Subject: UV-C disinfection robot for patient rooms

Hello,

We make cleaning equipment for hospitals and sell it through dealers, who also repair it. They ask us for a UV-C room disinfection robot. Staff push it into an empty patient room, plug it in and leave. It then runs the cycle alone and ends it once the room has had its dose, whatever the size of the room or the finish of its walls. We expect to sell 250 a year.

It must roll through a 900 mm clear doorway with its wheels turned any way, stand no higher than 1,850 mm and weigh no more than 70 kg. Light must leave it all round, from below 450 mm to above 1,250 mm over the floor. The rating is 120 V, 1,350 W, from an ordinary 15 A hospital outlet, so 12 A continuous at most. It must work with our 915 MHz remote and door sensor, and go dark if anyone moves within 5 m. No single electrical fault may defeat that.

Staff will treat it roughly. Allow for 200 N on the handrail along the direction of travel, 140 N at the top, 400 N from someone leaning on the rail, and a 100 N snatch at the cord. It is wiped down daily with disinfectant, and what runs off must not reach mains parts. A hospital technician should change lamps, air filters and fuses from outside with hand tools.

Works cost should stay under $9,000, with no more than $40,000 in tooling.

We have a metal shop, a paint line, 3D printers and an assembly hall. Regular suppliers do castings, forgings, mouldings, extrusions, formed plastics, springs, gears, cables and circuit boards.

Regards,
Product management

## Design

**What the brief turns into**

I carry 64 kg (630 N) as the design mass, without the wiring and the cord. The outlet caps the lamps, the lit band sets how low the base must lie, and the doorway sets the wheel positions. The worst overturning loads are 200 N at rail height and 140 N at the top.

**1. Spending 12 A on light**

A twin-tube 2G11 lamp, 535 mm long, has all its contacts at one end. Tubes over a metre long would span the band in one tier, but they are awkward spares for dealers to ship. I use two tiers, tip to tip. One ballast feeds a lower lamp and the lamp above it, at 42 W each and 0.8 A a pair. Fourteen pairs draw 11.2 A. A fifteenth would bring the total with the control supply past 12 A, although the circle has room for it.

**2. A tower that does not shade itself**

Outer posts carrying the head would be stiff, but would stand in the light. I put one 60 x 4 mm 6061 tube inside the lamp circle, with the cables in its bore. The 140 N push at the dome's crown gives 140 x 1.52 m = 213 N·m at the foot weld, or 23 MPa. The cable ports are the weakest section: 197 N·m on about 5,700 mm³ is 35 MPa. Even beside a weld, 6061 yields only at about 105 MPa. The deck under the lamps also steadies the tube.

**3. Holding 28 lamp tips in mid-air**

A ring halfway up carries 14 blocks, each holding one tip from below and one from above in silicone. A hub for four arms inside the column would fill its bore. Two plain 7.94 mm rods pass right through it instead, 8.5 mm apart in height, and leave room for the cables. For a 100 N hand push toward the column, each arm takes up to 51 N over 99 mm, because the rods can slide endwise in the column and carry load only across their length. That is 5 N·m, or about 100 MPa with no help from the ring.

**4. Getting the base low enough**

A flat frame above the casters would lift the tray by 92 mm and start the glass at 467 mm, above the limit. The frame rails therefore dip between the casters, from 192 to 100 mm at tube centre, and the tray lies in the dip. The glass starts at 375 mm. The frame is 878 x 682 mm overall and meets walls before the cover or lamps do.

**5. Wheels, brakes and tipping**

Four bought 125 mm casters stand 804 x 608 mm apart, each with a brake that also locks the swivel. Two braked casters on one side would let the other side skid round. With wheels and pedals swung outward, the width is 816 mm. On an uneven floor, with someone leaning near the rail's corner, one caster may carry (630 x 544 + 400 x 912) / 1,008 (measured along the diagonal, with the wheels trailing the worst way), or about 700 N, against a 100 kg rating. At 3% rolling resistance the push is about 19 N, so no drive is needed. The rail lies inside the wheel contacts even when all wheels trail inward, so leaning on it cannot tip the tower.

A push can. The parts that the tower needs anyway weigh 58 kg (570 N). With the wheels blocked and trailing inward, they would let it tip along its length at 570 x 0.362 / 1.06 = 195 N on the rail. Two steel bars, 30 x 25 x 540 mm, are therefore welded under the dips of the frame rails. They add 6.4 kg, and the tower holds up to 630 x 0.362 / 1.06 = 215 N. They end clear of the wheels and leave the air filters room to slide out below.

**6. A handrail that does not load the plastic**

The rail and four posts are 19 x 2.5 mm 304 tube. More posts would guard the lamps better but throw more shadow. Under 200 N each post takes 50 N x 0.805 m = 40 N·m, or 85 MPa. Leaning puts at most 400 x 636 / 4 = 64 N·m in the rail, or 134 MPa against about 205 MPa yield.

Each pair of posts ends on a plate with eight M6 screws. The screws pass through 4 mm steel sleeves in the cover's 3.5 mm wall and clamp on steel brackets and frame ribs. At 80 N·m a plate, each screw sees about 1,000 N.

**7. One cover, closed to liquid**

A split cover would come off more easily, but its seam would lie above the mains parts. I use one piece with a 358 mm mouth that passes the 353 mm head. Sponge gaskets close it to the deck, the mains entry and the fuse hatch. Air enters and leaves through the belly. The ballasts lose about 1,344 - 1,176 = 168 W, which needs some 46 m³/h for an 11 K rise. Two 80 mm fans blow between them; their flow through filters and slots is to be measured.

The tooling limit decides the process. A closed steel mould for a skin of 640 x 616 mm could take the whole sum, so cover and belly pan are formed from PC-ABS sheet over one-sided tools.

**8. Knowing when to stop**

A timer cannot know the room. Eight photodiodes look outward from the head, 45° apart. Their windows lie outside and above the lamp circle and face away from it, so they see only reflected light. The darkest direction ends the cycle.

Four 60 GHz radar detectors, one for each quarter, look through the dome. The dome is acrylic because radar and the 915 MHz radio must pass it. Two contactors in series cut the lamps, each held by its own controller. A current transducer shows before a cycle whether either has welded.

**9. Wiring that UV-C cannot reach**

Lamp leads run under the deck, inside the column or above the head plate, in PTFE. Two seven-pair cables, the head cable and an earth wire climb the tube. Each rack of ballasts ends in keyed plugs, so a dealer can swap it. The cord is clamped to a 12 mm mast clear of the wheels. A 100 N snatch 139 mm above its weld gives 82 MPa, against 235 MPa yield.

**Making**

- Low frame: bent tube, sawn box and bar, and laser-cut ribs, welded in a jig and powder coated. Caster threads are tapped after welding.
- Guard: bent and coped stainless tube, welded and polished.
- Tray, brackets and ballast racks: laser cut, bent where needed, with press-in nuts where the back is out of reach.
- Cover, pan and dome: formed, so their walls need draft and blends.
- Ring and collar: rolled strip, welded, then milled true. Cutting them from plate would waste the middle.
- Holder blocks and sensor pods: sawn from extrusions and milled.
- Deck: spun. Tip liners: moulded silicone.
- Bought: casters, lamps, sockets, ballasts, fans, filters, rail-mounted switchgear, detectors, inlet and cord set.

**Assembly and service**

1. Fit the casters, tray with fans, and column to the frame.
2. Add racks, switchgear and end brackets; wire them and close the belly.
3. Fit out the deck on the bench, lower it over the column and plug it in.
4. Add rods, ring, head plate, upper sockets, collar, sensor board and dome.
5. Lower the cover over the tower, then fit the hatch and mains entry.
6. Fit the lamps and blocks, then the guard and air filters.

Lamps, filters and fuses come out from outside. For ballasts or the main board, the guard, mains entry and cover come off first.

**Check against the brief**

- 900 mm doorway: met, 816 mm at the worst wheel position.
- Height: met, 1,650 mm.
- Mass: 64 kg estimated, with over 5 kg left for the wiring and the cord, to be weighed.
- Lit band: met, 375 to 1,409 mm, apart from 30 mm behind the blocks at mid-height.
- 120 V, 1,350 W: met within 1%, 11.3 A.
- Dose control, remote and door sensor: to be tested.
- Dark on movement within 5 m: missed close in. The far edge is not shown: the detectors are rated to just 5 m, so they must be tried through the dome and give way to a longer-ranged type if they fall short. The detectors see to 47° below level at worst, so at 0.4 m above the floor they miss the nearest 1.2 m. The door sensor and a look round the room must cover that today, and neither darkens the lamps for someone already beside the tower. At least four more detectors must look out low through the plastic cover. Each sees only 120° across, which leaves gaps between them close in, so their number and places, clear of posts and brackets, are to be worked out.
- No single electrical fault: missed at the detectors. Each quarter has only one, and a contact that sticks closed would blind it. Every detector, high or low, needs a twin that drops the other contactor. With the low ones that makes at least twelve more to buy, and a larger 12 V supply. The two contactor channels are to be tested by fault injection.
- Loads: missed for tipping, both across the tower and along it. With its wheels blocked, it goes over sideways below 200 N on the rail and below 140 N at the head. Along its length it holds 200 N on the rail, if weighing confirms at least 200 x 1.06 / 0.362 = 586 N, and 140 N at the head. At the dome's crown it misses, with 630 x 0.362 / 1.65 = 138 N. In strength, rail, posts, column and mast hold by the sums above. The low frame and the clip's grip on the cord are to be tested.
- Liquid: to be tested, and so is the acrylic dome against the daily disinfectant, since alcohol can craze it.
- Lamps, filters and fuses from outside: met.
- Cost and tooling: not costed. Parts, labour and tool quotes must be added up before release. Formed skins, standard lamps and bought casters and switchgear help to keep both low.

Weak spots, of which I accept only the second:

- With the wheels blocked, a push across the tower tips it at about 630 x 0.264 / 1.06 = 157 N on the rail, or 630 x 0.264 / 1.46 = 114 N at the head. A hard shove at a door strip can do that. To hold 140 N at the dome's crown, the wheels must touch the floor at least 140 x 1.65 / 630 = 0.367 m from the middle, 103 mm further out on each side and 5 mm at each end, and that also holds 200 N on the rail. It takes smaller wheels with less trail to stay within the doorway. The casters, and the frame to suit them, are to be worked out; smaller wheels will cross door strips less easily.
- The one-piece cover must be lifted over the full tower for repairs inside the base.

Release waits for the changes to the casters and the detectors, since without them the tower can fall on someone or shine on them. None of these changes is in the model yet: it still has the 125 mm casters at 804 x 608 mm, only the four single detectors and the smaller 12 V supply.

design.py (build123d, millimetres) builds the pieces and their assembly, and ends with product, the parts list, where each made piece names the folder of its shop programs. Its other words: bodies: what moves as one, the first standing still; joins: how the copies of a body hold; joints: a tree, each at 0 in the pose drawn; stops: copies that meet at the end of a range; rolls: how it runs on the floor; order: each copy with the way it comes from, and how far; show: about six seconds of the product at work; along: threaded on before the wire is fixed; yearly: how many are made in a year; spec: the ratings, loads, sizes and flows of such a product; harnesses: wires and cables with their ends, holds and runs, cut to length. Part 1 of 3:

FILE: design.py
import functools
import math

from build123d import *


# ---------------------------------------------------------------- low frame and casters
LOW_D, LOW_WALL, LOW_BEND = 22, 3, 35
LOW_X, LOW_Y, LOW_Z = 428, 330, 192
DIP_X, DIP_Z, DIP_ANGLE = 298, 100, 45
DIP_FOOT_X = DIP_X - (LOW_Z - DIP_Z) / math.tan(math.radians(DIP_ANGLE))
BEARER_X, BEARER_W, BEARER_H, BEARER_WALL, BEARER_R = 150, 30, 20, 2, 3
BEARER_END = LOW_Y - 6
WEIGHT_L, WEIGHT_W, WEIGHT_H = 540, 25, 30  # ends clear of the swivelling wheels; the air filters slide out below
TRAY_BOLT_Y, SLEEVE_D, SLEEVE_WALL, SLEEVE_HOLE_D, SLEEVE_L = 245, 12, 1.5, 12.2, BEARER_H - BEARER_WALL
RIB_Y, RIB_T, RIB_R, RIB_FLANGE, HORN_X, HORN_R = 81, 4, 4, 31, 217, 3
RIB_FOOT, RIB_TOP, FOOT_BEARER_END = -184, 20, RIB_Y - RIB_T  # foot and top count up the niche's wall
CASTER_X, CASTER_Y = 402, 304
GUSSET_T, GUSSET_LEG, GUSSET_TIP = 5, 48, 2
CASTER_TOP = LOW_Z - LOW_D / 2 - GUSSET_T
BOSS_D, BOSS_H, BOSS_PILOT_D, BOSS_PILOT_H = 20, 24, 17, 2
STEM_D, STEM_L = 12, 25  # M12 caster stem
WHEEL_D, WHEEL_W, TRAIL, AXLE_D = 125, 32, 40, 10
SWIVEL_D, SWIVEL_Z, FORK_CROWN_Z = 48, 160, 132
PEDAL_X, PEDAL_Z, PEDAL_SWING = 32, 146, 12
MAST_X, MAST_D, MAST_TOP = 368, 12, 385
CLIP_Z, CLIP_H, CLIP_REACH, CLIP_T, CORD_D = 250, 70, 18, 18, 9
CLIP_SLIT, CLIP_GROOVE_D, CLIP_BITE_D, CLIP_RIB, CLIP_RIB_PITCH = 1, 9.4, 8.2, 3, 22
CLIP_SCREWS = [(CLIP_REACH / 2 + 0.6, CLIP_H / 2 + s * CLIP_RIB_PITCH) for s in (-1, 1)]

# ---------------------------------------------------------------- guard
RAIL_D, RAIL_WALL, RAIL_BEND = 19, 2.5, 45
RAIL_X, RAIL_Y, RAIL_Z = 318, 220, 1060
POST_Y, POST_BEND, POST_TOP, POST_HOLE_D = 120, 38, RAIL_Z - 4, 19.8  # a level post passes its leaning plate
POST_PLATE_L, POST_PLATE_H, POST_PLATE_T = 308, 38, 6
INNER_SCREW_Y, OUTER_SCREW_Y, SCREW_ROWS = POST_Y - 22, POST_Y + 18, (-10, 10)  # four screws round each post
POST_SCREWS = [(s * y, up) for s in (-1, 1) for y in (INNER_SCREW_Y, OUTER_SCREW_Y) for up in SCREW_ROWS]
GUARD_SLEEVE_L, GUARD_SLEEVE_WALL = 4, 2  # longer than the cover's wall is thick

# ---------------------------------------------------------------- cover and belly pan
TOP_X, TOP_Y, TOP_CORNER, END_BOW, SIDE_BOW = 224, 212, 35, 2000, 800
COVER_TOP, COVER_RIM, COVER_WALL, COVER_MOUTH_D = 308, 112, 3.5, 358  # the mouth passes over the sensor pods
# rows: reach beyond the plateau's edge, height, radius of the blend (negative in a hollow)
COVER_ROWS = ((96, COVER_RIM, 0), (88, 188, 100), (44, 278, 40), (5, 293, -6), (-3, COVER_TOP, 12))
PAN_Z, PAN_RIM, PAN_WALL = 62, 110, 3.4
PAN_ROWS = ((96, 0, 0), (78, PAN_RIM - PAN_Z, 28))
NOTCH_W, NOTCH_H, NOTCH_R, FIXING_D = BEARER_W + 6, BEARER_H + 3, 5, 8
PAN_SLOT_L, PAN_SLOT_W, PAN_SLOT_PITCH = 80, 7, 13
DUCT_D, DUCT_WALL, DUCT_L = 125, 3, 43.5
MAT_SIZE, MAT_HOLES, MAT_GUARD_T, MAT_LIP, MAT_FRAME_H = 120, 105, 3.5, 1.5, 10  # 120 mm filter set
NICHE_X, NICHE_Y, NICHE_Z, NICHE_DRAFT, NICHE_BLEND = 253, 167, 190, 6, 8
WALL_Z = 255  # where the post plate's middle lies on the niche's back wall; heights on that wall count from here
WALL_X = NICHE_X - (WALL_Z - NICHE_Z) * math.tan(math.radians(NICHE_DRAFT))
POST_PLATE_OUT = GUARD_SLEEVE_L - COVER_WALL
POST_Z = WALL_Z + (POST_PLATE_OUT + POST_PLATE_T / 2) * math.sin(math.radians(NICHE_DRAFT))
FACET_DEPTH = 2
INSET_W, INSET_H, INSET_RIM, INSET_FRAME_T, INSET_SCREW_IN = 104, 84, 8, 4, 6
GRILLE_T, GRILLE_MOUTH_D = 1.5, 50
HATCH_T, HATCH_CUT, HATCH_SEAL_T = 2, (72, 48, 6), 1.5
INSERT_D, INSERT_HEAD_D, INSERT_HEAD_T = 4, 5.5, 1  # headed M3 insert, set hot so that the plastic flows into its knurl
LABEL_X, LABEL_Y, LABEL_W, LABEL_L, LABEL_T = 280, 30, 34, 110, 0.8

# ---------------------------------------------------------------- chassis
TRAY_T, TRAY_REACH = 3, 90
TRAY_Z = DIP_Z + BEARER_H / 2
TRAY_TOP = TRAY_Z + TRAY_T
VENT_X = 290  # outlet slots under the niches
HORN_WAY_X, HORN_WAY_Y, HORN_WAY = 235, 94.5, (46, 41, 2)  # openings for the ribs' horns
BRACKET_T, BRACKET_FOOT, BRACKET_TOP, BRACKET_SCREW_UP = 4, -95, 22, -83
BRACKET_IN = -COVER_WALL - BRACKET_T
RIB_BEND, RIB_NUT_UPS = BRACKET_IN - RIB_T - RIB_R, (*SCREW_ROWS, BRACKET_SCREW_UP)
ENTRY_Y, ENTRY_UP, ENTRY_L, ENTRY_H, ENTRY_T, ENTRY_CUT = -23, -38.5, 114, 37, 1.5, (83, 24, 3.5)
ENTRY_SEAL_T, ENTRY_GAP, ENTRY_SCREW_Y = 3, 2, [ENTRY_Y + s * (ENTRY_L / 2 - 8) for s in (-1, 1)]
ENTRY_OUT = ENTRY_GAP + ENTRY_T
ENTRY_SPACER_D, ENTRY_SPACER_L, ENTRY_SPACER_WAY = 7.1, ENTRY_OUT + COVER_WALL, 8.5
BREAKER_CUT, BREAKER_DEPTH = (30, 22), 24
INLET_Y, INLET_CUT, INLET_RIM, INLET_DEPTH, INLET_WELL, COUPLER_L = -46, (27.5, 20), 3, 16.5, 17, 55  # IEC 60320 C14 and C13
INLET_PINS, INLET_TABS = [(-7, -2), (7, -2), (0, 2)], [(-7, -4), (7, -4), (0, 5)]
STUD_D, STUD_L, DECK_STUD, COLLAR_STUD = 5, 20, (-50, -105), (193, 1472)  # flush press-in earth studs
INLET_STUD, BOND_STUD, BOARD_STUDS = (-50, 2), (-58, -70), [(-135, -40), (135, -40)]
ENTRY_STUD, EARTH_TAB_REACH, EARTH_TAB_L, LUG_T = (-23.5, 2), 7.5, 12, 0.8
FILTER_Y, FILTER_UP, FILTER_SPAN, FILTER_H, FILTER_TAB, FILTER_EAR_T = 52, -24, 75, 28, 20, 1.5
FAN_Y, FAN_SIZE, FAN_T, FAN_HOLES, FAN_BORE = 160, 80, 25, 71.5, 76  # 80 mm fan
RACK_X, RACK_Y, RACK_W, RACK_H, RACK_T, RACK_R, RACK_FOOT = 214, 155, 218, 36, 2, 2, 20
RACK_TOP = TRAY_TOP + RACK_H
RACK_SCREW_X, RACK_SCREW_Y, RACK_NOTCH = 226, (-20, 80), 72  # the feet end short of the horns
BALLAST_L, BALLAST_W, BALLAST_H, BALLAST_PITCH = 215, 44, 26, 62
BALLAST_EAR_Y, BALLAST_TERMINAL_Y, BALLAST_TERMINAL_H = 102, 88, 16
BALLAST_X = [BALLAST_PITCH * k for k in range(3, -4, -1)]
PILLAR_D, PILLAR_THREAD, PILLAR_DRILL = 16, 16, 20
STANDOFF_X, STANDOFF_Y = 1.5 * BALLAST_PITCH, 62
PILLAR_X, PILLAR_Y = 2.5 * BALLAST_PITCH, 130
SPACER_X, SPACER_Y = 190, 180
DIN_X, DIN_L, DIN_W, DIN_H, DIN_SCREW = 128, 84, 35, 7.5, 30  # EN 60715 top-hat rails across the aisle between the racks
MODULE_W, MODULE_L, MODULE_SHOULDER, MODULE_NOSE, MODULE_H, MODULE_WIRE_Z = 17.5, 90, 40, 45, 54.5, 28  # DIN 43880 case
SUPPLY_AT, RELAY_AT, METER_AT = (DIN_X, 30), [(DIN_X, 10), (DIN_X, -10)], (DIN_X, -30)
LIMITER_AT, TERMINAL_AT = (-DIN_X, -20), (-DIN_X, 20)
TAB_L, TAB_PITCH, TAB_ROW = 9, 12, 18
MAIN_L, MAIN_W, MAIN_UP, MAIN_LIFT, BOARD_T = 150, 80, -30, 8, 1.6
SPEAKER_SCREW_X, SPEAKER_SCREW_Y, SPEAKER_FRAME_T, SPEAKER_CONE_D, SPEAKER_CUT_D = 41, 32, 2, 54, 62
SPEAKER_SEAL_D, SPEAKER_SEAL_T, SPEAKER_GAP = 72, 8, 5.5
PANEL_W, PANEL_T, PANEL_BELOW, PANEL_ABOVE = 96, 3, 50, 40  # the leaning panels behind the two insets
PANEL_DEPTH = COVER_WALL + SPEAKER_GAP + SPEAKER_FRAME_T
PANEL_FOOT, PANEL_EARS, PANEL_SCREW_SIDE = 22, (16, 132, 4), 58
FUSE_X, FUSE_HOLE_D, FUSE_HOLE_FLAT, FUSE_DEPTH, FUSE_TAB_PITCH = 15, 12.7, 12, 28, 8

# ---------------------------------------------------------------- tower
COLUMN_D, COLUMN_WALL, COLUMN_PLAY = 60, 4, 0.4
FLANGE_D, FLANGE_T, FLANGE_PCD, FLANGE_HUB_D, FLANGE_FLOOR = 130, 8, 105, 72, 6
FOOT_BOLT = FLANGE_PCD / 2 * math.cos(math.radians(45))
FOOT_H, HEAD_FLANGE_H, HEAD_PILOT_D, HEAD_BORE = 20, 30, 52, 44
PORT_D, PORT_Z, PORT_ANGLES = 18, 240, (90, 180, 270)  # cable ports
DECK_D, DECK_TOP, DECK_T, DECK_R = 345, 333, 3, 6
BRIM_D, BRIM_R, GASKET_OD, GASKET_ID, GASKET_T, GASKET_GAP = 374, 4, 372, 353, 6, 4.1
BRIM_TOP = COVER_TOP - COVER_WALL - GASKET_GAP
DECK_H = DECK_TOP - BRIM_TOP + DECK_T
LAMPS, LAMP_R, LAMP_L, TUBE_D, TUBE_PITCH = 14, 146, 535, 17.5, 20.5
CAP_W, CAP_T, CAP_H, CAP_SEAT, PIN_D, PIN_L, PIN_PITCH = 43.6, 23.6, 24, 6, 2.4, 6.5, 11  # IEC 60061 cap 2G11
SOCKET_W, SOCKET_T, SOCKET_H, SOCKET_FLOOR, SOCKET_SCREW, LEAD_HOLE_D = 49, 19, 18, 5, 11, 12
SOCKET_SEAL_D, SOCKET_SEAL_T, SEAL_SEAT_D, SEAL_SEAT_H, DECK_TIE_Y = 15.5, 1.5, 16.5, 1.2, 85  # a seal under each lower socket
LAMP_STEP = 360 / LAMPS
LAMP_ANGLES = [k * LAMP_STEP for k in range(LAMPS)]
HEAD_Z, HEAD_T = 1451, 8
HEAD_TOP = HEAD_Z + HEAD_T
MID_Z = (DECK_TOP + HEAD_Z) / 2
COLUMN_Z0, COLUMN_Z1 = TRAY_TOP + FLANGE_FLOOR, HEAD_Z - FLANGE_FLOOR
HUB_SCREW_Z, HUB_SCREW_ANGLES = HEAD_Z - 20, (45, 135, 225, 315)
RING_R, RING_T, RING_H, LEAD_IN = 135.5, 6, 30, 1
SPOKE_D, SPOKE_SEAT_D, SPOKE_THREAD, SPOKE_DRILL, SPOKE_PLAY = 7.94, 8, 12, 15, 0.1  # 5/16 inch rod in reamed holes
SPOKE_L, SPOKE_WASHER_T = 2 * (RING_R - RING_T - SPOKE_PLAY), 1
SPOKE_ANGLES = [k * LAMP_STEP for k in (1.5, 5.5, 8.5, 12.5)]
SPOKE_ENDS = list(zip(SPOKE_ANGLES, (0, -8.5) * 2))  # angle and height: the two rods cross inside the column
BLOCK_FACE, BLOCK_W, BLOCK_H, BLOCK_WEB, BLOCK_SCREW = 160, 45, RING_H, 6, 13  # the ring closes the pockets over their whole depth
LINER_WALL, LINER_GRIP, LINER_H = 1.5, 0.6, (BLOCK_H - BLOCK_WEB) / 2
POCKET_R = TUBE_D / 2 + LINER_WALL + 0.05

# ---------------------------------------------------------------- head
COLLAR_R, COLLAR_T, COLLAR_Z, COLLAR_H = 163.5, 10, 1449, 50
HEAD_SEAT_R, DOME_SEAT_R, LEDGE_Z = 157.5, 158, 1484  # both seats are milled after welding
HEAD_R = HEAD_SEAT_R - 0.3
RIM_SCREW_ANGLES, DOME_SCREW_ANGLES = SPOKE_ANGLES, (45, 135, 225, 315)
SENSOR_Z, SENSOR_ANGLES = 1476, [22.5 + 45 * k for k in range(8)]
POD_FACE, POD_W, POD_H, POD_LIP, POD_EYE_D, POD_FLARE = 176.5, 22, 42, 2, 8, 1.5
POD_SCREW, POD_THREAD, POD_DRILL = 12, 7.5, 9.5  # one screw from inside; the saddle and the bush locate the pod
BUSH_D, BUSH_HEAD_D, BUSH_TAIL, BUSH_BORE = 12, 14, COLLAR_T, 9
BUSH_HEAD_L, BUSH_TAIL_D = POD_FACE - POD_LIP - COLLAR_R, BUSH_D + 0.2  # pressed into the collar
DIODE_D, DIODE_FLANGE_D, DIODE_H, DIODE_FLANGE_T, DIODE_LEAD_L, DIODE_LEADS = 8.4, 9.2, 6.6, 0.4, 5, 5.08  # TO-5 can, its leads cropped
COAX_D, COAX_SEAL_L = 1.8, 4
BUSH_SEAT_D, BUSH_BORE_L = DIODE_D - 0.2, BUSH_TAIL + BUSH_HEAD_L - DIODE_H + DIODE_FLANGE_T
HEIGHT, DOME_R, DOME_WALL, DOME_DRAFT, DOME_SCREW_Z = 1650, 156, 2.8, 3, 1493
SEAL_T, SEAL_GAP = 1.5, 1.1
DOME_RIM, DOME_HOLE_Z = LEDGE_Z + SEAL_GAP, DOME_SCREW_Z + 0.75  # the screws' tips bear on the lower edges of the holes
SENSOR_BOARD_D, SENSOR_BOARD_BORE, SENSOR_BOARD_LIFT = 220, 50, 30
SENSOR_POST_R, SENSOR_POST_ANGLES = 100, (0, 90, 180, 270)
SENSOR_SOCKET_R, HEAD_SOCKET_X = 98, -52
AERIAL_AT, AERIAL_L, AERIAL_PIN_D, AERIAL_HOLE_D = (54, -54), 80, 1.2, 1.5  # a quarter wave at 915 MHz
DETECTOR_CASE, DETECTOR_SPAN, DETECTOR_EAR_T, DETECTOR_SOCKET_R = (26, 20, 8), 36, 2, 71
ARM_R, ARM_W, ARM_T, ARM_FOOT, ARM_RISE, ARM_LEAN, ARM_SCREW_R = 109, 16, 1.5, 27, 57, 25, 88  # the detectors' brackets
ARM_HEAD, ARM_HEAD_UP, ARM_WINDOW = (46, 18, 3), 17, (16, 7, 1)  # the window passes the detector's plug
TIE_MOUNT_Y, BOARD_TIE_Y, BONDS = 52, -42, [(-72, -14), (-120, 30)]
SENSOR_BOARD_TOP = HEAD_TOP + SENSOR_BOARD_LIFT + BOARD_T
LOOM_Z, LEADS_Z, FEED_Z, PANEL_LEADS_Z, CLIP_BRIDGE = 212, 200, 190, 225, PILLAR_D / 2 + 5.5
PLUG_AT, PLUG_ANGLE = (1320, 190, 17), 55

SLIP, PILOT_PLAY = 0.1, 0.3  # play on diameter in a drilled and in a laser-cut hole
EDGE_BREAK = 0.5  # chamfer on the cut edges that a hand meets
CLEAR = {3: 3.4, 4: 4.5, 5: 5.5, 6: 6.6, 8: 9}  # clearance holes
PITCH = {3: 0.5, 4: 0.7, 5: 0.8, 6: 1, 8: 1.25, 12: 1.75}
CLINCH = {4: (5.4, 7.9, 2), 6: (8.7, 11, 4)}  # press nuts: hole, body, height
UP, DOWN = (Align.CENTER, Align.CENTER, Align.MIN), (Align.CENTER, Align.CENTER, Align.MAX)


# ================================================================ places and sketches
def corners(x, y):
    return [(-x, -y), (x, -y), (x, y), (-x, y)]


def polar(r, angle, z=0, side=0):
    c, s = math.cos(math.radians(angle)), math.sin(math.radians(angle))
    return (r * c - side * s, r * s + side * c, z)


def radial(r, angle, z=0, side=0):
    """A place on a cylinder about Z, its own z pointing outward and its y upward."""
    return Plane(polar(r, angle, z, side), x_dir=polar(1, angle + 90), z_dir=polar(1, angle)).location


def on_wall(out, side=0, up=0, end=0):
    """A place on the leaning back wall of the right (0) or left (180) niche, its own z pointing outward and its y up the wall."""
    return Rot(0, 0, end) * Pos(WALL_X, 0, WALL_Z) * Rot(0, -NICHE_DRAFT, 0) * radial(out, 0, up, side)


def half_section(*points):
    """The (r, z) outline of a round piece."""
    with BuildSketch(Plane.XZ) as section:
        with BuildLine():
            Polyline(*points, close=True)
        make_face()
    return section.sketch


def tube_section(path, d, wall):
    with BuildSketch(Plane(path @ 0, z_dir=path % 0)) as section:
        Circle(d / 2)
        Circle(d / 2 - wall, mode=Mode.SUBTRACT)
    return section.sketch


def base_plan(reach, z=0):
    """The base's bowed square, so far outside the plateau's edge."""
    x, y = TOP_X, TOP_Y
    for _ in range(30):
        x = TOP_X - END_BOW + math.sqrt((END_BOW + reach) ** 2 - y ** 2)
        y = TOP_Y - SIDE_BOW + math.sqrt((SIDE_BOW + reach) ** 2 - x ** 2)
    tips = corners(x, y)
    with BuildSketch(Plane.XY.offset(z)) as plan:
        with BuildLine():
            for k, bow in enumerate((SIDE_BOW, END_BOW) * 2):
                RadiusArc(tips[k], tips[(k + 1) % 4], -(bow + reach))
        make_face()
        fillet(plan.vertices(), TOP_CORNER + reach)
    return plan.sketch


def inset_rows(rows, wall, past):
    """The rows of a shell's inside; it may run on past the rim."""
    leans = [math.atan2(a[0] - b[0], b[1] - a[1]) for a, b in zip(rows, rows[1:])] + [math.pi / 2]
    inner = [(rows[0][0] - wall / math.cos(leans[0]) + past * math.tan(leans[0]), rows[0][1] - past, 0)]
    for (reach, z, blend), below, above in zip(rows[1:], leans, leans[1:]):
        mean, depth = (below + above) / 2, wall / math.cos((above - below) / 2)
        inner.append((reach - depth * math.cos(mean), z - depth * math.sin(mean), abs(blend - wall)))
    return inner


@functools.cache
def pillow(rows, wall, past=0):
    """A body whose blended side profile runs round the base's plan, arc by arc."""
    rows, core = inset_rows(rows, wall, past), -20
    bottom, top = rows[0][1], rows[-1][1]
    with BuildPart() as body:
        extrude(base_plan(core, bottom), amount=top - bottom)
        for arc in base_plan(0).edges():
            start, end = (arc @ 0) - arc.arc_center, (arc @ 1) - arc.arc_center
            with BuildSketch(Plane(arc @ 0, x_dir=start, z_dir=start.cross(Vector(0, 0, 1)))) as side:
                Polygon((core, bottom), *[row[:2] for row in rows], (core, top), align=None)
                for reach, z, blend in rows[1:]:
                    fillet(side.vertices().sort_by_distance((reach, z, 0))[0], blend)
            revolve(axis=Axis(arc.arc_center, start.cross(end)), revolution_arc=start.get_angle(end))
    return body.part


def flank_plane():
    """The flat on the cover's front slope that takes an inset."""
    (r0, z0, _), (r1, z1, _) = COVER_ROWS[1:3]
    return Plane((0, -TOP_Y - (r0 + r1) / 2, (z0 + z1) / 2), x_dir=(1, 0, 0), z_dir=(0, z0 - z1, r0 - r1)).offset(-FACET_DEPTH)


def leaning_strip(width, t, foot, rise, lean, head):
    """A bracket whose upright stands on the origin: its foot points to -X, and its head leans toward +X."""
    reach, lift, _ = polar(head, 90 - lean)
    with BuildPart() as strip:
        with BuildLine(Plane.XZ) as path:
            FilletPolyline((-foot, t / 2), (0, t / 2), (0, rise), (reach, rise + lift), radius=1.5 * t)
        with BuildSketch(Plane.YZ.offset(-foot)):
            Rectangle(width, t, align=(Align.CENTER, Align.MIN))
        sweep(path=path.wire())
    return strip.part


def on_strip(t, rise, lean, up):
    """A place on the outer face of such a bracket's head, its own z pointing outward and its y up the head."""
    return Pos(0, 0, rise) * Rot(0, lean, 0) * radial(t / 2, 0, up)


ENDS = (0, 180)
HALF_TURNS = [Rot(0, 0, a) for a in ENDS]
FLIP = Rot(180, 0, 0)
FLANKS = [turn * flank_plane().location for turn in HALF_TURNS]
FLANGE_HOLES = [polar(FLANGE_PCD / 2, 60 * k)[:2] for k in range(6)]
FANS = [(0, FAN_Y), (0, -FAN_Y)]
FAN_SCREWS = [(x, s * FAN_Y + y) for s in (1, -1) for x, y in corners(FAN_HOLES / 2, FAN_HOLES / 2)]
FOOT_BOLTS, FRAME_BOLTS = corners(FOOT_BOLT, FOOT_BOLT), corners(BEARER_X, TRAY_BOLT_Y)
MAT_SCREWS = [(x, s * FAN_Y + y) for s in (1, -1) for x, y in corners(MAT_HOLES / 2, MAT_HOLES / 2)]
RACK_FEET = [(s * RACK_SCREW_X, y) for s in (1, -1) for y in RACK_SCREW_Y]
RACK_SCREWS = [(x, s * (RACK_Y + y)) for s in (1, -1) for x, y in RACK_FEET]
DIN_SCREWS = corners(DIN_X, DIN_SCREW)
BRACKET_SCREWS = [(s * INNER_SCREW_Y, BRACKET_SCREW_UP) for s in (-1, 1)]
BRACKET_NUTS = corners(OUTER_SCREW_Y, SCREW_ROWS[1])
BALLAST_EARS = [(x, s * BALLAST_EAR_Y) for x in BALLAST_X for s in (-1, 1)]
FILTER_EARS = [(FILTER_Y, FILTER_UP + s * FILTER_SPAN / 2) for s in (-1, 1)]
ENTRY_SCREWS = [(y, ENTRY_UP) for y in ENTRY_SCREW_Y]
INSET_SCREWS = corners(INSET_W / 2 - INSET_SCREW_IN, INSET_H / 2 - INSET_SCREW_IN)
SPEAKER_SCREWS, FUSES = corners(SPEAKER_SCREW_X, SPEAKER_SCREW_Y), [(FUSE_X, 0), (-FUSE_X, 0)]
PANEL_KNEE = (FLANKS[1] * Pos(0, -PANEL_BELOW, -PANEL_DEPTH - PANEL_T / 2)).position
PANEL_RISE, PANEL_LEAN = PANEL_KNEE.Z - TRAY_TOP, -math.degrees(math.asin(flank_plane().z_dir.Z))
PANEL_STRIP = (PANEL_W, PANEL_T, PANEL_FOOT, PANEL_RISE, PANEL_LEAN, PANEL_BELOW + PANEL_ABOVE)
PANEL_FACE = on_strip(PANEL_T, PANEL_RISE, PANEL_LEAN, PANEL_BELOW)
PANEL_EARS_X = PANEL_EARS[0] / 2 - PANEL_FOOT
PANEL_FEET = [(PANEL_EARS_X, s * PANEL_SCREW_SIDE) for s in (-1, 1)]
PANEL_SCREWS = corners(PANEL_SCREW_SIDE, PANEL_KNEE.Y + PANEL_EARS_X)
MAIN_HOLES = corners(MAIN_L / 2 - 5, MAIN_W / 2 - 5)
SENSOR_POSTS = [polar(SENSOR_POST_R, a)[:2] for a in SENSOR_POST_ANGLES]
ARM_STRIP = (ARM_W, ARM_T, ARM_FOOT, ARM_RISE, ARM_LEAN, ARM_HEAD_UP)
ARM_FACE = on_strip(ARM_T, ARM_RISE, ARM_LEAN, ARM_HEAD_UP)
ARM_FEET = [(r - ARM_R, 0) for r in (SENSOR_POST_R, ARM_SCREW_R)]
ARM_SCREWS = [polar(ARM_SCREW_R, a)[:2] for a in SENSOR_POST_ANGLES]
DETECTOR_EARS = [(s * DETECTOR_SPAN / 2, 0) for s in (-1, 1)]
LEAD_HOLES = [polar(LAMP_R, a)[:2] for a in LAMP_ANGLES]
SOCKET_HOLES = [polar(LAMP_R, a, 0, s * SOCKET_SCREW)[:2] for a in LAMP_ANGLES for s in (-1, 1)]
PAN_SLOTS = [(k * PAN_SLOT_PITCH, s * FAN_Y) for s in (-1, 1) for k in range(-3, 4)]
PAN_SLOTS += [(s * (VENT_X - 30 - k * PAN_SLOT_PITCH), y) for s in (-1, 1) for y in (-50, 50) for k in range(3)]


@functools.cache
def tapped_hole(d, thread, drilled):
    """A blind thread at its major diameter, and the tap drill's hole below it."""
    core = (d - PITCH[d]) / 2
    with BuildPart() as hole:
        revolve(half_section((0, 1), (d / 2, 1), (d / 2, -thread), (core, -thread), (core, -drilled), (0, -drilled - 0.6 * core)), Axis.Z)
    return hole.part


# ================================================================ low frame
def low_rail_points():
    left = [(-LOW_X, 0, LOW_Z), (-LOW_X, -LOW_Y, LOW_Z), (-DIP_X, -LOW_Y, LOW_Z), (-DIP_FOOT_X, -LOW_Y, DIP_Z)]
    return left + [(-x, y, z) for x, y, z in reversed(left)]


def make_low_rail():
    with BuildPart() as rail:
        with BuildLine() as path:
            FilletPolyline(*low_rail_points(), radius=LOW_BEND)
        sweep(tube_section(path.wire(), LOW_D, LOW_WALL), path.wire())
    return rail.part


def bearer_blank(half_length, bolt_y):
    with BuildPart() as bearer:
        with BuildSketch(Plane.XZ):
            RectangleRounded(BEARER_W, BEARER_H, BEARER_R)
            RectangleRounded(BEARER_W - 2 * BEARER_WALL, BEARER_H - 2 * BEARER_WALL, BEARER_R - BEARER_WALL, mode=Mode.SUBTRACT)
        extrude(amount=half_length, both=True)
        with Locations((0, -bolt_y), (0, bolt_y)):
            Hole(CLEAR[8] / 2)
            Cylinder(SLEEVE_HOLE_D / 2, BEARER_H, align=DOWN, mode=Mode.SUBTRACT)  # the crush sleeve goes in from below
    return bearer.part


def make_bearer():
    with BuildPart() as bearer:
        add(bearer_blank(BEARER_END, TRAY_BOLT_Y))
        with Locations((0, -LOW_Y), (0, LOW_Y)):  # coped to the low rails
            Cylinder(LOW_D / 2, 2 * BEARER_W, rotation=(0, 90, 0), mode=Mode.SUBTRACT)
    return bearer.part


def make_foot_bearer():
    """Lies between the ribs and takes two bolts of the column's foot"""
    return bearer_blank(FOOT_BEARER_END, FOOT_BOLT)


def rib_web():
    """A rib between its two bends, in x and z: a beam under the tray, and a horn behind each post plate."""
    foot, top = (on_wall(RIB_BEND, 0, up).position for up in (RIB_FOOT, RIB_TOP))
    right = [(foot.X, foot.Z), (top.X, top.Z), (HORN_X, top.Z), (HORN_X, TRAY_Z)]
    with BuildSketch() as web:
        Polygon(*right, *[(-x, z) for x, z in reversed(right)], align=None)
        fillet(web.vertices().filter_by_position(Axis.X, -HORN_X - 1, HORN_X + 1), HORN_R)
        with Locations((-BEARER_X, TRAY_Z), (BEARER_X, TRAY_Z)):  # the bearers are welded into these notches
            RectangleRounded(BEARER_W + PILOT_PLAY, 2 * BEARER_H, BEARER_WALL, mode=Mode.SUBTRACT)
    return web.sketch


def make_frame_rib():
    """Carries the guard's load into the bearers"""
    with BuildPart() as rib:
        with BuildSketch(on_wall(RIB_BEND, RIB_Y + RIB_R, RIB_TOP) * Rot(90, 0, 0)):  # end flange, about the centre of its bend
            Circle(RIB_R + RIB_T)
            Circle(RIB_R, mode=Mode.SUBTRACT)
            Rectangle(RIB_FLANGE, RIB_FLANGE, align=(Align.MAX, Align.MIN), mode=Mode.INTERSECT)
            with Locations((0, RIB_R)):
                Rectangle(RIB_FLANGE - RIB_R, RIB_T, align=Align.MIN)
        extrude(amount=RIB_TOP - RIB_FOOT)
        with Locations(*[on_wall(BRACKET_IN, INNER_SCREW_Y, up) for up in RIB_NUT_UPS]):
            Hole(CLINCH[6][0] / 2)
        mirror(about=Plane.YZ)
        with BuildSketch(Plane.XZ.offset(-RIB_Y)):
            add(rib_web())
        extrude(amount=RIB_T)
    return rib.part


def make_weight_bar():
    """Hangs under a dipped rail and keeps the tower from tipping lengthwise"""
    with BuildPart() as bar:
        Box(WEIGHT_L, WEIGHT_W, WEIGHT_H, align=DOWN)
        chamfer(bar.edges(), EDGE_BREAK)
    return bar.part


def make_crush_sleeve():
    with BuildPart() as sleeve:
        Cylinder(SLEEVE_D / 2, SLEEVE_L, align=UP)
        Hole(SLEEVE_D / 2 - SLEEVE_WALL)
    return sleeve.part


def make_caster_plate():
    x, y = LOW_X - CASTER_X + 3, LOW_Y - CASTER_Y + 3
    with BuildPart() as plate:
        with BuildSketch() as outline:
            Polygon((x, y), (-GUSSET_LEG, y), (-GUSSET_LEG, -GUSSET_TIP), (-GUSSET_TIP, -GUSSET_LEG), (x, -GUSSET_LEG), align=None)
            tips = outline.vertices().sort_by_distance((x, y, 0))
            fillet(tips[1:], 5)
            fillet(outline.vertices().sort_by_distance((x, y, 0))[0], LOW_BEND + 3)
            Circle((BOSS_PILOT_D + PILOT_PLAY) / 2, mode=Mode.SUBTRACT)
        extrude(amount=GUSSET_T)
    return plate.part


def make_caster_boss():
    with BuildPart() as boss:
        Cylinder(BOSS_D / 2, BOSS_H, align=UP)
        Cylinder(BOSS_PILOT_D / 2, BOSS_PILOT_H, align=DOWN)
        ends = boss.edges().filter_by(GeomType.CIRCLE).sort_by(Axis.Z)
        chamfer([ends[0], ends[-1]], 0.5)
        Hole(STEM_D / 2)
    return boss.part


def make_cord_mast():
    with BuildPart() as mast:
        Cylinder(MAST_D / 2, MAST_TOP - CASTER_TOP - GUSSET_T, align=UP)
        chamfer(mast.edges().sort_by(Axis.Z)[-1], 1)
    return mast.part


def make_cord_clip():
    """A slit clamp: the cord is threaded through it before its plug goes on, and two screws then draw it shut on cord and mast."""
    bite, root = CLIP_BITE_D / 2, CLIP_GROOVE_D / 2 + 0.2
    with BuildPart() as rib:  # bites into the jacket; its flanks lead the cord in
        revolve(half_section((root, -CLIP_RIB), (bite, -CLIP_RIB / 2), (bite, CLIP_RIB / 2), (root, CLIP_RIB)), Axis.Z)
    with BuildPart() as clip:
        with BuildSketch():
            with Locations((CLIP_REACH / 2, 0)):
                SlotCenterToCenter(CLIP_REACH, CLIP_T)
            Circle(MAST_D / 2, mode=Mode.SUBTRACT)
            with Locations((CLIP_REACH, 0)):
                Circle(CLIP_GROOVE_D / 2, mode=Mode.SUBTRACT)
        extrude(amount=CLIP_H)
        chamfer(clip.edges().filter_by(GeomType.CIRCLE).group_by(SortBy.RADIUS)[0], 1.5)
        with Locations(*[(CLIP_REACH, 0, CLIP_H / 2 + k * CLIP_RIB_PITCH) for k in (-1, 0, 1)]):
            add(rib.part)
        with Locations(*[Plane.XZ.location * Pos(x, z) for x, z in CLIP_SCREWS]):
            Hole(CLEAR[3] / 2)
        Box(2 * CLIP_REACH, CLIP_SLIT, CLIP_H, align=(Align.MIN, Align.CENTER, Align.MIN), mode=Mode.SUBTRACT)
    return clip.part


# ================================================================ guard
def handrail_points():
    return [(RAIL_X, 0, 0), (RAIL_X, -RAIL_Y, 0), (-RAIL_X, -RAIL_Y, 0), (-RAIL_X, 0, 0)]


def make_handrail_half():
    with BuildPart() as rail:
        with BuildLine() as path:
            FilletPolyline(*handrail_points(), radius=RAIL_BEND)
        sweep(tube_section(path.wire(), RAIL_D, RAIL_WALL), path.wire())
    return rail.part


def post_points():
    return [(0, 0, POST_TOP - RAIL_Z), (0, 0, POST_Z - RAIL_Z), (round(WALL_X) + 2 - RAIL_X, 0, POST_Z - RAIL_Z)]


def make_post():
    with BuildPart() as post:
        with BuildLine() as path:
            FilletPolyline(*post_points(), radius=POST_BEND)
        sweep(tube_section(path.wire(), RAIL_D, RAIL_WALL), path.wire())
        Cylinder(RAIL_D / 2, 2 * RAIL_D, rotation=(90, 0, 0), mode=Mode.SUBTRACT)  # coped to the handrail
    return post.part


def make_post_plate():
    with BuildPart() as plate:
        with BuildSketch():
            SlotOverall(POST_PLATE_L, POST_PLATE_H)
        extrude(amount=POST_PLATE_T)
        chamfer(plate.faces().filter_by(Axis.Z).edges(), EDGE_BREAK)
        with Locations((-POST_Y, 0), (POST_Y, 0)):
            Hole(POST_HOLE_D / 2)
        with Locations(*POST_SCREWS):
            Hole(CLEAR[6] / 2)
    return plate.part


def make_guard_sleeve():
    """Bonded in the cover's wall: the guard's screws clamp steel on steel, and the plastic carries nothing"""
    with BuildPart() as sleeve:
        Cylinder(SLEEVE_D / 2, GUARD_SLEEVE_L, align=UP)
        chamfer(sleeve.edges().sort_by(Axis.Z)[-1], 0.3)
        Hole(SLEEVE_D / 2 - GUARD_SLEEVE_WALL)
    return sleeve.part


# ================================================================ skin of the base
@functools.cache
def niche(wall):
    """The recess at one end of the cover in which the posts end."""
    rise = 130
    with BuildPart() as recess:
        for z in (-wall, rise):
            grow = z * math.tan(math.radians(NICHE_DRAFT)) + wall / math.cos(math.radians(NICHE_DRAFT))
            with BuildSketch(Plane.XY.offset(NICHE_Z + z)):
                with Locations((NICHE_X + 60, 0)):
                    Rectangle(120 + 2 * grow, 2 * (NICHE_Y + grow))
        loft(ruled=True)
        fillet(recess.edges().filter_by_position(Axis.Z, 0, NICHE_Z + rise - 1), NICHE_BLEND + wall)
    return recess.part


@functools.cache
def cover_body(wall, past=0):
    """The cover as a solid; with a wall, the room inside it, which is the forming tool's shape."""
    with BuildPart() as body:
        add(pillow(COVER_ROWS, wall, past))
        with Locations(*HALF_TURNS):
            add(niche(wall), mode=Mode.SUBTRACT)
        skin, recesses = pillow(COVER_ROWS, wall, past).shell(), [turn * niche(wall).shell() for turn in HALF_TURNS]
        brow = [e for e in body.edges() if min(r.distance_to(e @ 0.5) for r in recesses) < 0.01 and skin.distance_to(e @ 0.5) < 0.01]
        fillet(brow, NICHE_BLEND - wall)
        with Locations(*[flank * Pos(0, 0, -wall) for flank in FLANKS]):
            Box(2 * INSET_W, 2 * INSET_H, 10, align=UP, mode=Mode.SUBTRACT)
    return body.part


def make_cover():
    with BuildPart() as cover:
        add(cover_body(0))
        add(cover_body(COVER_WALL, 1), mode=Mode.SUBTRACT)
        with BuildSketch(Plane.XY.offset(COVER_TOP)):
            Circle(COVER_MOUTH_D / 2)
            with Locations(*corners(PILLAR_X, PILLAR_Y)):
                Circle(FIXING_D / 2)
        extrude(amount=2 * COVER_WALL, both=True, mode=Mode.SUBTRACT)
        with BuildSketch(*[on_wall(0, *screw, end) for end in ENDS for screw in POST_SCREWS]):  # shut by the guard's sleeves
            Circle(SLEEVE_HOLE_D / 2)
        with BuildSketch(*[on_wall(0, *screw) for screw in ENTRY_SCREWS]):
            Circle(ENTRY_SPACER_WAY / 2)
        with BuildSketch(on_wall(0, ENTRY_Y, ENTRY_UP)):  # shut by the entry plate and its gasket
            RectangleRounded(*ENTRY_CUT)
        with BuildSketch(FLANKS[0]):  # shut by the speaker and its gasket
            Circle(GRILLE_MOUTH_D / 2)
        with BuildSketch(FLANKS[1]):  # shut by the fuse hatch and its gasket
            RectangleRounded(*HATCH_CUT)
        with BuildSketch(*FLANKS):
            with Locations(*INSET_SCREWS):
                Circle(INSERT_D / 2)
        extrude(amount=2 * COVER_WALL, both=True, mode=Mode.SUBTRACT)
    return cover.part


def make_belly_pan():
    """Built as it is formed, with its rim on z = 0 and its floor on top."""
    with BuildPart() as pan:
        add(pillow(PAN_ROWS, 0))
        add(pillow(PAN_ROWS, PAN_WALL), mode=Mode.SUBTRACT)
        with BuildSketch(Plane.XY.offset(PAN_RIM - PAN_Z)):
            with Locations(*PAN_SLOTS):  # air in under the fans, out at the ends
                SlotOverall(PAN_SLOT_L, PAN_SLOT_W, rotation=90)
            with Locations(*corners(SPACER_X, SPACER_Y)):
                Circle(FIXING_D / 2)
            with Locations(*MAT_SCREWS):
                Circle(CLEAR[4] / 2)
        extrude(amount=2 * PAN_WALL, both=True, mode=Mode.SUBTRACT)
        with BuildSketch(Plane.XZ):  # notches for the bearers
            with Locations((-BEARER_X, 0), (BEARER_X, 0)):
                RectangleRounded(NOTCH_W, 2 * NOTCH_H, NOTCH_R)
        extrude(amount=LOW_Y, both=True, mode=Mode.SUBTRACT)
    return pan.part


def make_fan_duct():
    """Leads room air from the pan's slots to a fan, apart from the warm air that leaves through the pan"""
    with BuildPart() as duct:
        Cylinder(DUCT_D / 2, DUCT_L, align=UP)
        Hole(DUCT_D / 2 - DUCT_WALL)
    return duct.part


def inset_outline(hole_d=CLEAR[3], open_middle=False):
    with BuildSketch() as outline:
        RectangleRounded(INSET_W, INSET_H, INSET_SCREW_IN)
        if open_middle:
            RectangleRounded(INSET_W - 2 * INSET_RIM, INSET_H - 2 * INSET_RIM, INSET_RIM, mode=Mode.SUBTRACT)
        with Locations(*INSET_SCREWS):
            Circle(hole_d / 2, mode=Mode.SUBTRACT)
    return outline.sketch


def make_grille():
    """Stands off the cover on the inserts' heads, so that liquid runs out below it."""
    with BuildPart() as grille:
        with BuildSketch():
            add(inset_outline())
            with GridLocations(36, 5.5, 2, 9):
                SlotOverall(33, 3, mode=Mode.SUBTRACT)
        extrude(amount=GRILLE_T)
    return grille.part


def make_fuse_hatch():
    with BuildPart() as hatch:
        extrude(inset_outline(), amount=HATCH_T)
    return hatch.part


def make_hatch_gasket():
    """The inserts' heads lie in its holes and stop the hatch at a third of squeeze"""
    with BuildPart() as gasket:
        extrude(inset_outline(INSERT_HEAD_D, open_middle=True), amount=HATCH_SEAL_T)
    return gasket.part


def make_inset_frame():
    with BuildPart() as frame:
        extrude(inset_outline(open_middle=True), amount=INSET_FRAME_T)
    return frame.part


def make_rating_plate():
    with BuildPart() as plate:
        with BuildSketch():
            RectangleRounded(LABEL_W, LABEL_L, 3)
        extrude(amount=LABEL_T)
    return plate.part


# ================================================================ chassis
def make_tray():
    with BuildPart() as tray:
        with BuildSketch():
            add(base_plan(TRAY_REACH))
            with GridLocations(2 * VENT_X, 14, 2, 13):
                SlotOverall(20, 7, mode=Mode.SUBTRACT)
            with Locations(*corners(HORN_WAY_X, HORN_WAY_Y)):
                RectangleRounded(*HORN_WAY, mode=Mode.SUBTRACT)
        extrude(amount=TRAY_T)
        with Locations((0, -FAN_Y), (0, FAN_Y)):
            Hole(FAN_BORE / 2)
        with Locations(*FRAME_BOLTS, *FOOT_BOLTS):
            Hole(CLEAR[8] / 2)
        with Locations(*corners(STANDOFF_X, STANDOFF_Y), *corners(SPACER_X, SPACER_Y)):
            Hole(CLEAR[6] / 2)
        with Locations(*RACK_SCREWS, *DIN_SCREWS, *FAN_SCREWS, *PANEL_SCREWS):
            Hole(CLINCH[4][0] / 2)
    return tray.part


def bracket_blank():
    """The plate across two horns; the post plate bears on it through the sleeves in the niche's wall."""
    with BuildPart() as bracket:
        with BuildSketch():
            with Locations((0, (BRACKET_TOP + BRACKET_FOOT) / 2)):
                RectangleRounded(POST_PLATE_L, BRACKET_TOP - BRACKET_FOOT, 8)
        extrude(amount=BRACKET_T)
        with Locations(*BRACKET_SCREWS, *corners(INNER_SCREW_Y, SCREW_ROWS[1])):
            Hole(FIXING_D / 2 - 0.5)
        with Locations(*BRACKET_NUTS):
            Hole(CLINCH[6][0] / 2)
    return bracket.part


def make_inlet_bracket():
    with BuildPart() as bracket:
        add(bracket_blank())
        with BuildSketch():
            with Locations((ENTRY_Y, ENTRY_UP)):
                RectangleRounded(*ENTRY_CUT)
        extrude(amount=BRACKET_T, mode=Mode.SUBTRACT)
        with Locations(*FILTER_EARS, *ENTRY_SCREWS):  # M4
            Hole(2)
        with Locations(INLET_STUD, BOND_STUD):
            Hole(STUD_D / 2)
    return bracket.part


def entry_outline():
    with BuildSketch() as outline:
        with Locations((ENTRY_Y, 0)):
            RectangleRounded(ENTRY_L, ENTRY_H, 3)
        with Locations(*[(y, 0) for y in ENTRY_SCREW_Y]):
            Circle(ENTRY_SPACER_D / 2, mode=Mode.SUBTRACT)
    return outline.sketch


def make_entry_plate():
    """Carries the inlet, the breaker and its own earth stud; two pressed-in spacers seat it on the inlet bracket."""
    with BuildPart() as plate:
        with BuildSketch():
            add(entry_outline())
            Rectangle(*BREAKER_CUT, mode=Mode.SUBTRACT)
            with Locations((INLET_Y, 0)):
                Rectangle(*INLET_CUT, mode=Mode.SUBTRACT)
            with Locations(ENTRY_STUD):
                Circle(STUD_D / 2, mode=Mode.SUBTRACT)
        extrude(amount=ENTRY_T)
    return plate.part


def make_entry_gasket():
    with BuildPart() as gasket:
        with BuildSketch():
            add(entry_outline())
            with Locations((ENTRY_Y, 0)):
                RectangleRounded(*ENTRY_CUT, mode=Mode.SUBTRACT)
        extrude(amount=ENTRY_SEAL_T)
    return gasket.part


def make_board_bracket():
    with BuildPart() as bracket:
        add(bracket_blank())
        with Locations(*[(u, MAIN_UP + v) for u, v in MAIN_HOLES]):  # press-in standoffs
            Hole(2.1)
        with Locations(*BOARD_STUDS):
            Hole(STUD_D / 2)
    return bracket.part


def panel_blank():
    """Stands on the tray behind an inset, so that no wire hangs on the cover."""
    with BuildPart() as bracket:
        add(leaning_strip(*PANEL_STRIP))
        with BuildSketch():  # ears, which a driver reaches past the panel
            with Locations((PANEL_EARS_X, 0)):
                RectangleRounded(*PANEL_EARS)
            with Locations(*PANEL_FEET):
                Circle(CLEAR[4] / 2, mode=Mode.SUBTRACT)
        extrude(amount=PANEL_T)
    return bracket.part


def make_speaker_bracket():
    with BuildPart() as bracket:
        add(panel_blank())
        with Locations(PANEL_FACE):
            Hole(SPEAKER_CUT_D / 2, PANEL_T)
            with Locations(*SPEAKER_SCREWS):  # M3
                Hole(1.5, PANEL_T)
    return bracket.part


def make_speaker_gasket():
    """The cover's slope comes down on it."""
    with BuildPart() as gasket:
        Cylinder(SPEAKER_SEAL_D / 2, SPEAKER_SEAL_T, align=UP)
        Hole(SPEAKER_CONE_D / 2)
    return gasket.part


def fuse_cutout(play=0):
    """The holder's panel hole; its flat keeps the holder from turning."""
    with BuildSketch() as cutout:
        Circle((FUSE_HOLE_D - play) / 2)
        with Locations((0, FUSE_HOLE_FLAT - (FUSE_HOLE_D + play) / 2)):
            Rectangle(FUSE_HOLE_D, FUSE_HOLE_D, align=(Align.CENTER, Align.MIN), mode=Mode.SUBTRACT)
    return cutout.sketch


def make_fuse_bracket():
    """Its panel also keeps fingers in the open hatch from the wiring."""
    cutout = fuse_cutout()
    with BuildPart() as bracket:
        add(panel_blank())
        with BuildSketch(PANEL_FACE):
            with Locations(*FUSES):
                add(cutout)
        extrude(amount=-PANEL_T, mode=Mode.SUBTRACT)
    return bracket.part


def rack_cutouts():
    """Openings in the rack's top: press nuts, air slots between the ballasts, ways for the standoffs and the pillars' screws."""
    with BuildSketch() as cuts:
        with Locations(*BALLAST_EARS):
            Circle(CLINCH[4][0] / 2)
        with Locations(*[(s * STANDOFF_X, -RACK_W / 2) for s in (-1, 1)]):  # open to the edge, so that the rack slides out
            SlotCenterToCenter(2 * (STANDOFF_Y - RACK_Y) + RACK_W, PILLAR_D + 2, rotation=90)
        with Locations(*[(s * PILLAR_X, PILLAR_Y - RACK_Y) for s in (-1, 1)]):
            Circle(CLEAR[6] / 2)
        with GridLocations(BALLAST_PITCH, 0, 2, 1):  # the fan's screws pass through these two
            SlotOverall(140, BALLAST_PITCH - BALLAST_W, rotation=90)
        with GridLocations(3 * BALLAST_PITCH, 0, 2, 1):
            SlotOverall(140, 12, rotation=90)
        with Locations((-PILLAR_X, 35), (PILLAR_X, 35)):
            SlotOverall(70, 12, rotation=90)
    return cuts.sketch


def make_ballast_rack():
    leg, toe, low, high = RACK_X - RACK_T / 2, RACK_X + RACK_FOOT, RACK_T / 2, RACK_H - RACK_T / 2
    with BuildPart() as rack:
        with BuildLine(Plane.XZ) as path:
            FilletPolyline((-toe, low), (-leg, low), (-leg, high), (leg, high), (leg, low), (toe, low), radius=RACK_R + RACK_T / 2)
        with BuildSketch(Plane.YZ.offset(-toe)):
            Rectangle(RACK_W, RACK_T, align=(Align.CENTER, Align.MIN))
        sweep(path=path.wire())
        extrude(rack_cutouts(), amount=RACK_H + 1, mode=Mode.SUBTRACT)
        with Locations((0, -RACK_W / 2)):
            Box(2 * toe, 2 * RACK_NOTCH, 2 * (RACK_R + RACK_T), mode=Mode.SUBTRACT)
        with Locations(*RACK_FEET):
            Hole(CLEAR[5] / 2)
    return rack.part

STANDOFF_L = DECK_TOP - DECK_T - TRAY_TOP
PILLAR_L = COVER_TOP - COVER_WALL - RACK_TOP
SPACER_L = TRAY_Z - PAN_Z - PAN_WALL


def pillar(length):
    with BuildPart() as rod:
        Cylinder(PILLAR_D / 2, length, align=UP)
        chamfer(rod.edges().filter_by(GeomType.CIRCLE), 0.5)
        with Locations(Pos(0, 0, length), FLIP):
            add(tapped_hole(6, PILLAR_THREAD, PILLAR_DRILL), mode=Mode.SUBTRACT)
    return rod.part


def make_deck_standoff():
    return pillar(STANDOFF_L)


def make_cover_pillar():
    return pillar(PILLAR_L)


def make_pan_spacer():
    return pillar(SPACER_L)


# ================================================================ tower
def flange_blank(height, bore):
    """A column flange with its face on z = 0 and its socket upward."""
    with BuildPart() as flange:
        Cylinder(FLANGE_D / 2, FLANGE_T, align=UP)
        Cylinder(FLANGE_HUB_D / 2, height, align=UP)
        with Locations((0, 0, height)):
            CounterBoreHole(bore / 2, (COLUMN_D + COLUMN_PLAY) / 2, height - FLANGE_FLOOR)
        rims = flange.edges().filter_by(GeomType.CIRCLE)
        chamfer(rims.group_by(Axis.Z)[-1] + rims.group_by(SortBy.RADIUS)[-1], 0.5)
    return flange.part


def make_foot_flange():
    with BuildPart() as flange:
        add(flange_blank(FOOT_H, HEAD_BORE))
        with Locations(*FOOT_BOLTS):
            Hole(CLEAR[8] / 2)
    return flange.part


def make_head_flange():
    with BuildPart() as flange:
        add(flange_blank(HEAD_FLANGE_H, HEAD_BORE))
        Cylinder((HEAD_PILOT_D - PILOT_PLAY) / 2, HEAD_T, align=DOWN)  # centres the head plate
        chamfer(flange.edges().sort_by(Axis.Z)[0], 0.5)
        Hole(HEAD_BORE / 2)
        with Locations(*FLANGE_HOLES):  # M6
            Hole(3)
        with Locations(*[radial(FLANGE_HUB_D / 2, a, HEAD_Z - HUB_SCREW_Z) for a in HUB_SCREW_ANGLES]):
            Hole(CLEAR[4] / 2, 8)
    return flange.part


def make_column():
    r = COLUMN_D / 2
    with BuildPart() as column:
        with BuildSketch():
            Circle(r)
            Circle(r - COLUMN_WALL, mode=Mode.SUBTRACT)
        extrude(amount=COLUMN_Z1 - COLUMN_Z0)
        with Locations(*[radial(r, a, PORT_Z - COLUMN_Z0) for a in PORT_ANGLES]):
            Hole(PORT_D / 2, 8)
        with Locations(*[radial(r, a, MID_Z + z - COLUMN_Z0) for a, z in SPOKE_ENDS]):  # reamed in line through both walls
            Hole(SPOKE_SEAT_D / 2, 8)
        with Locations(*[radial(r, a, HUB_SCREW_Z - COLUMN_Z0) for a in HUB_SCREW_ANGLES]):  # M4
            Hole(2, 8)
    return column.part


def make_deck():
    """A spun hat; its brim carries the gasket on which the cover's mouth comes down."""
    r, brim = DECK_D / 2, DECK_T - DECK_H
    bends = {(r, 0): DECK_R + DECK_T, (r - DECK_T, -DECK_T): DECK_R, (r, brim): BRIM_R, (r - DECK_T, -DECK_H): BRIM_R + DECK_T}
    with BuildPart() as deck:
        with BuildSketch(Plane.XZ) as section:
            Polygon((0, -DECK_T), (r - DECK_T, -DECK_T), (r - DECK_T, -DECK_H), (BRIM_D / 2, -DECK_H), (BRIM_D / 2, brim), (r, brim), (r, 0), (0, 0), align=None)
            for corner, radius in bends.items():
                fillet(section.vertices().sort_by_distance((*corner, 0))[0], radius)
        revolve(axis=Axis.Z)
        Hole((COLUMN_D + COLUMN_PLAY) / 2)
        with Locations(*LEAD_HOLES):
            CounterBoreHole(LEAD_HOLE_D / 2, SEAL_SEAT_D / 2, SEAL_SEAT_H)
        with Locations(*SOCKET_HOLES):  # M3
            Hole(1.5)
        with Locations(*corners(STANDOFF_X, STANDOFF_Y)):
            Hole(CLEAR[6] / 2)
        with Locations(DECK_STUD):
            Hole(STUD_D / 2)
    return deck.part


def make_deck_gasket():
    with BuildPart() as gasket:
        Cylinder(GASKET_OD / 2, GASKET_T, align=UP)
        Hole(GASKET_ID / 2)
    return gasket.part


def make_spoke():
    """One plain rod makes two opposite arms: it passes through both walls of the column, and the ring holds it endwise."""
    with BuildPart() as spoke:
        Cylinder(SPOKE_D / 2, SPOKE_L)
        chamfer(spoke.edges().filter_by(GeomType.CIRCLE), 0.5)
        with Locations(Pos(0, 0, SPOKE_L / 2), FLIP * Pos(0, 0, SPOKE_L / 2)):
            add(tapped_hole(4, SPOKE_THREAD, SPOKE_DRILL), mode=Mode.SUBTRACT)
    return spoke.part


def make_middle_ring():
    with BuildPart() as ring:
        Cylinder(RING_R, RING_H)
        with Locations(Pos(0, 0, -RING_H / 2) * FLIP):  # milled after welding, with a lead-in for the spokes
            CounterSinkHole(RING_R - RING_T, RING_R - RING_T + LEAD_IN, counter_sink_angle=90)
        with Locations(*[radial(RING_R, a, 0, s * BLOCK_SCREW) for a in LAMP_ANGLES for s in (-1, 1)]):  # M3
            Hole(1.5, 2 * RING_T)
        with Locations(*[radial(RING_R, a, z) for a, z in SPOKE_ENDS]):
            Hole(CLEAR[4] / 2, 2 * RING_T)
    return ring.part


def saddle_section(seat_r, face, width, corner):
    """An extruded section that sits on a ring; its outer face lies on x = 0."""
    with BuildSketch() as section:
        Rectangle(face - seat_r + 5, width, align=(Align.MAX, Align.CENTER))
        fillet(section.vertices().group_by(Axis.X)[-1], corner)
        with Locations(Pos(-face, 0) * Rot(0, 0, 180)):
            Circle(seat_r, mode=Mode.SUBTRACT)
    return section.sketch


def block_section():
    return saddle_section(RING_R, BLOCK_FACE, BLOCK_W, 1)


def make_holder_block():
    with BuildPart() as block:
        extrude(block_section(), amount=BLOCK_H / 2, both=True)
        with BuildSketch(Plane.XY.offset(BLOCK_WEB / 2), Plane.XY.offset(-BLOCK_H / 2)):  # a pocket for each lamp tip, open to the ring
            with Locations((LAMP_R + POCKET_R - BLOCK_FACE, 0)):
                RectangleRounded(4 * POCKET_R, TUBE_PITCH + 2 * POCKET_R, POCKET_R, align=(Align.MAX, Align.CENTER))
        extrude(amount=LINER_H, mode=Mode.SUBTRACT)
        with Locations(*[radial(0, 0, 0, s * BLOCK_SCREW) for s in (-1, 1)]):
            Hole(CLEAR[3] / 2)
    return block.part


def make_tip_liner():
    with BuildPart() as liner:
        with BuildSketch():
            SlotCenterToCenter(TUBE_PITCH, TUBE_D + 2 * LINER_WALL, rotation=90)
            SlotCenterToCenter(TUBE_PITCH, TUBE_D - LINER_GRIP, rotation=90, mode=Mode.SUBTRACT)
        extrude(amount=LINER_H)
    return liner.part


# ================================================================ head
def make_head_plate():
    with BuildPart() as plate:
        Cylinder(HEAD_R, HEAD_T, align=UP)
        Hole(HEAD_PILOT_D / 2)
        with Locations(*LEAD_HOLES):
            Hole(LEAD_HOLE_D / 2)
        with Locations(*SOCKET_HOLES, *SENSOR_POSTS):  # M3
            Hole(1.5)
        with Locations(*BONDS):  # M4
            Hole(2)
        with Locations(*FLANGE_HOLES):
            Hole(CLEAR[6] / 2)
        with Locations(*[radial(HEAD_R, a, HEAD_T / 2) for a in RIM_SCREW_ANGLES]):
            add(tapped_hole(4, SPOKE_THREAD, SPOKE_DRILL), mode=Mode.SUBTRACT)
    return plate.part


def make_collar():
    """Its shoulder rests on the head plate, and the dome stands on its ledge."""
    bore, shoulder, ledge = COLLAR_R - COLLAR_T, HEAD_TOP - COLLAR_Z, LEDGE_Z - COLLAR_Z
    with BuildPart() as collar:
        revolve(half_section((COLLAR_R, 0), (COLLAR_R, COLLAR_H), (DOME_SEAT_R + LEAD_IN, COLLAR_H), (DOME_SEAT_R, COLLAR_H - LEAD_IN),
                             (DOME_SEAT_R, ledge), (bore, ledge), (bore, shoulder), (HEAD_SEAT_R, shoulder),
                             (HEAD_SEAT_R, LEAD_IN), (HEAD_SEAT_R + LEAD_IN, 0)), Axis.Z)
        chamfer(collar.edges().filter_by(GeomType.CIRCLE).group_by(SortBy.RADIUS)[-1], EDGE_BREAK)
        with Locations(*[radial(COLLAR_R, a, SENSOR_Z - COLLAR_Z) for a in SENSOR_ANGLES]):
            Hole(BUSH_D / 2, 2 * COLLAR_T)
            with Locations((0, -POD_SCREW)):
                Hole(CLEAR[3] / 2, 2 * COLLAR_T)
        with Locations(*[radial(COLLAR_R, a, HEAD_Z + HEAD_T / 2 - COLLAR_Z) for a in RIM_SCREW_ANGLES]):
            Hole(CLEAR[4] / 2, 2 * COLLAR_T)
        with Locations(*[radial(COLLAR_R, a, DOME_SCREW_Z - COLLAR_Z) for a in DOME_SCREW_ANGLES]):  # M4
            Hole(2, 2 * COLLAR_T)
        with Locations(Pos(0, 0, -COLLAR_Z) * radial(COLLAR_R, *COLLAR_STUD)):
            Hole(STUD_D / 2, 2 * COLLAR_T)
    return collar.part


def pod_section():
    return saddle_section(COLLAR_R, POD_FACE, POD_W, 4)


def make_sensor_pod():
    with BuildPart() as pod:
        extrude(pod_section(), amount=POD_H / 2, both=True)
        with Locations(radial(0, 0)):
            CounterSinkHole(POD_EYE_D / 2, POD_EYE_D / 2 + POD_FLARE, counter_sink_angle=90)
        with Locations(radial(POD_FACE - COLLAR_R, 180)):
            Hole(BUSH_HEAD_D / 2, BUSH_HEAD_L)
            with Locations((0, -POD_SCREW)):
                add(tapped_hole(3, POD_THREAD, POD_DRILL), mode=Mode.SUBTRACT)
    return pod.part
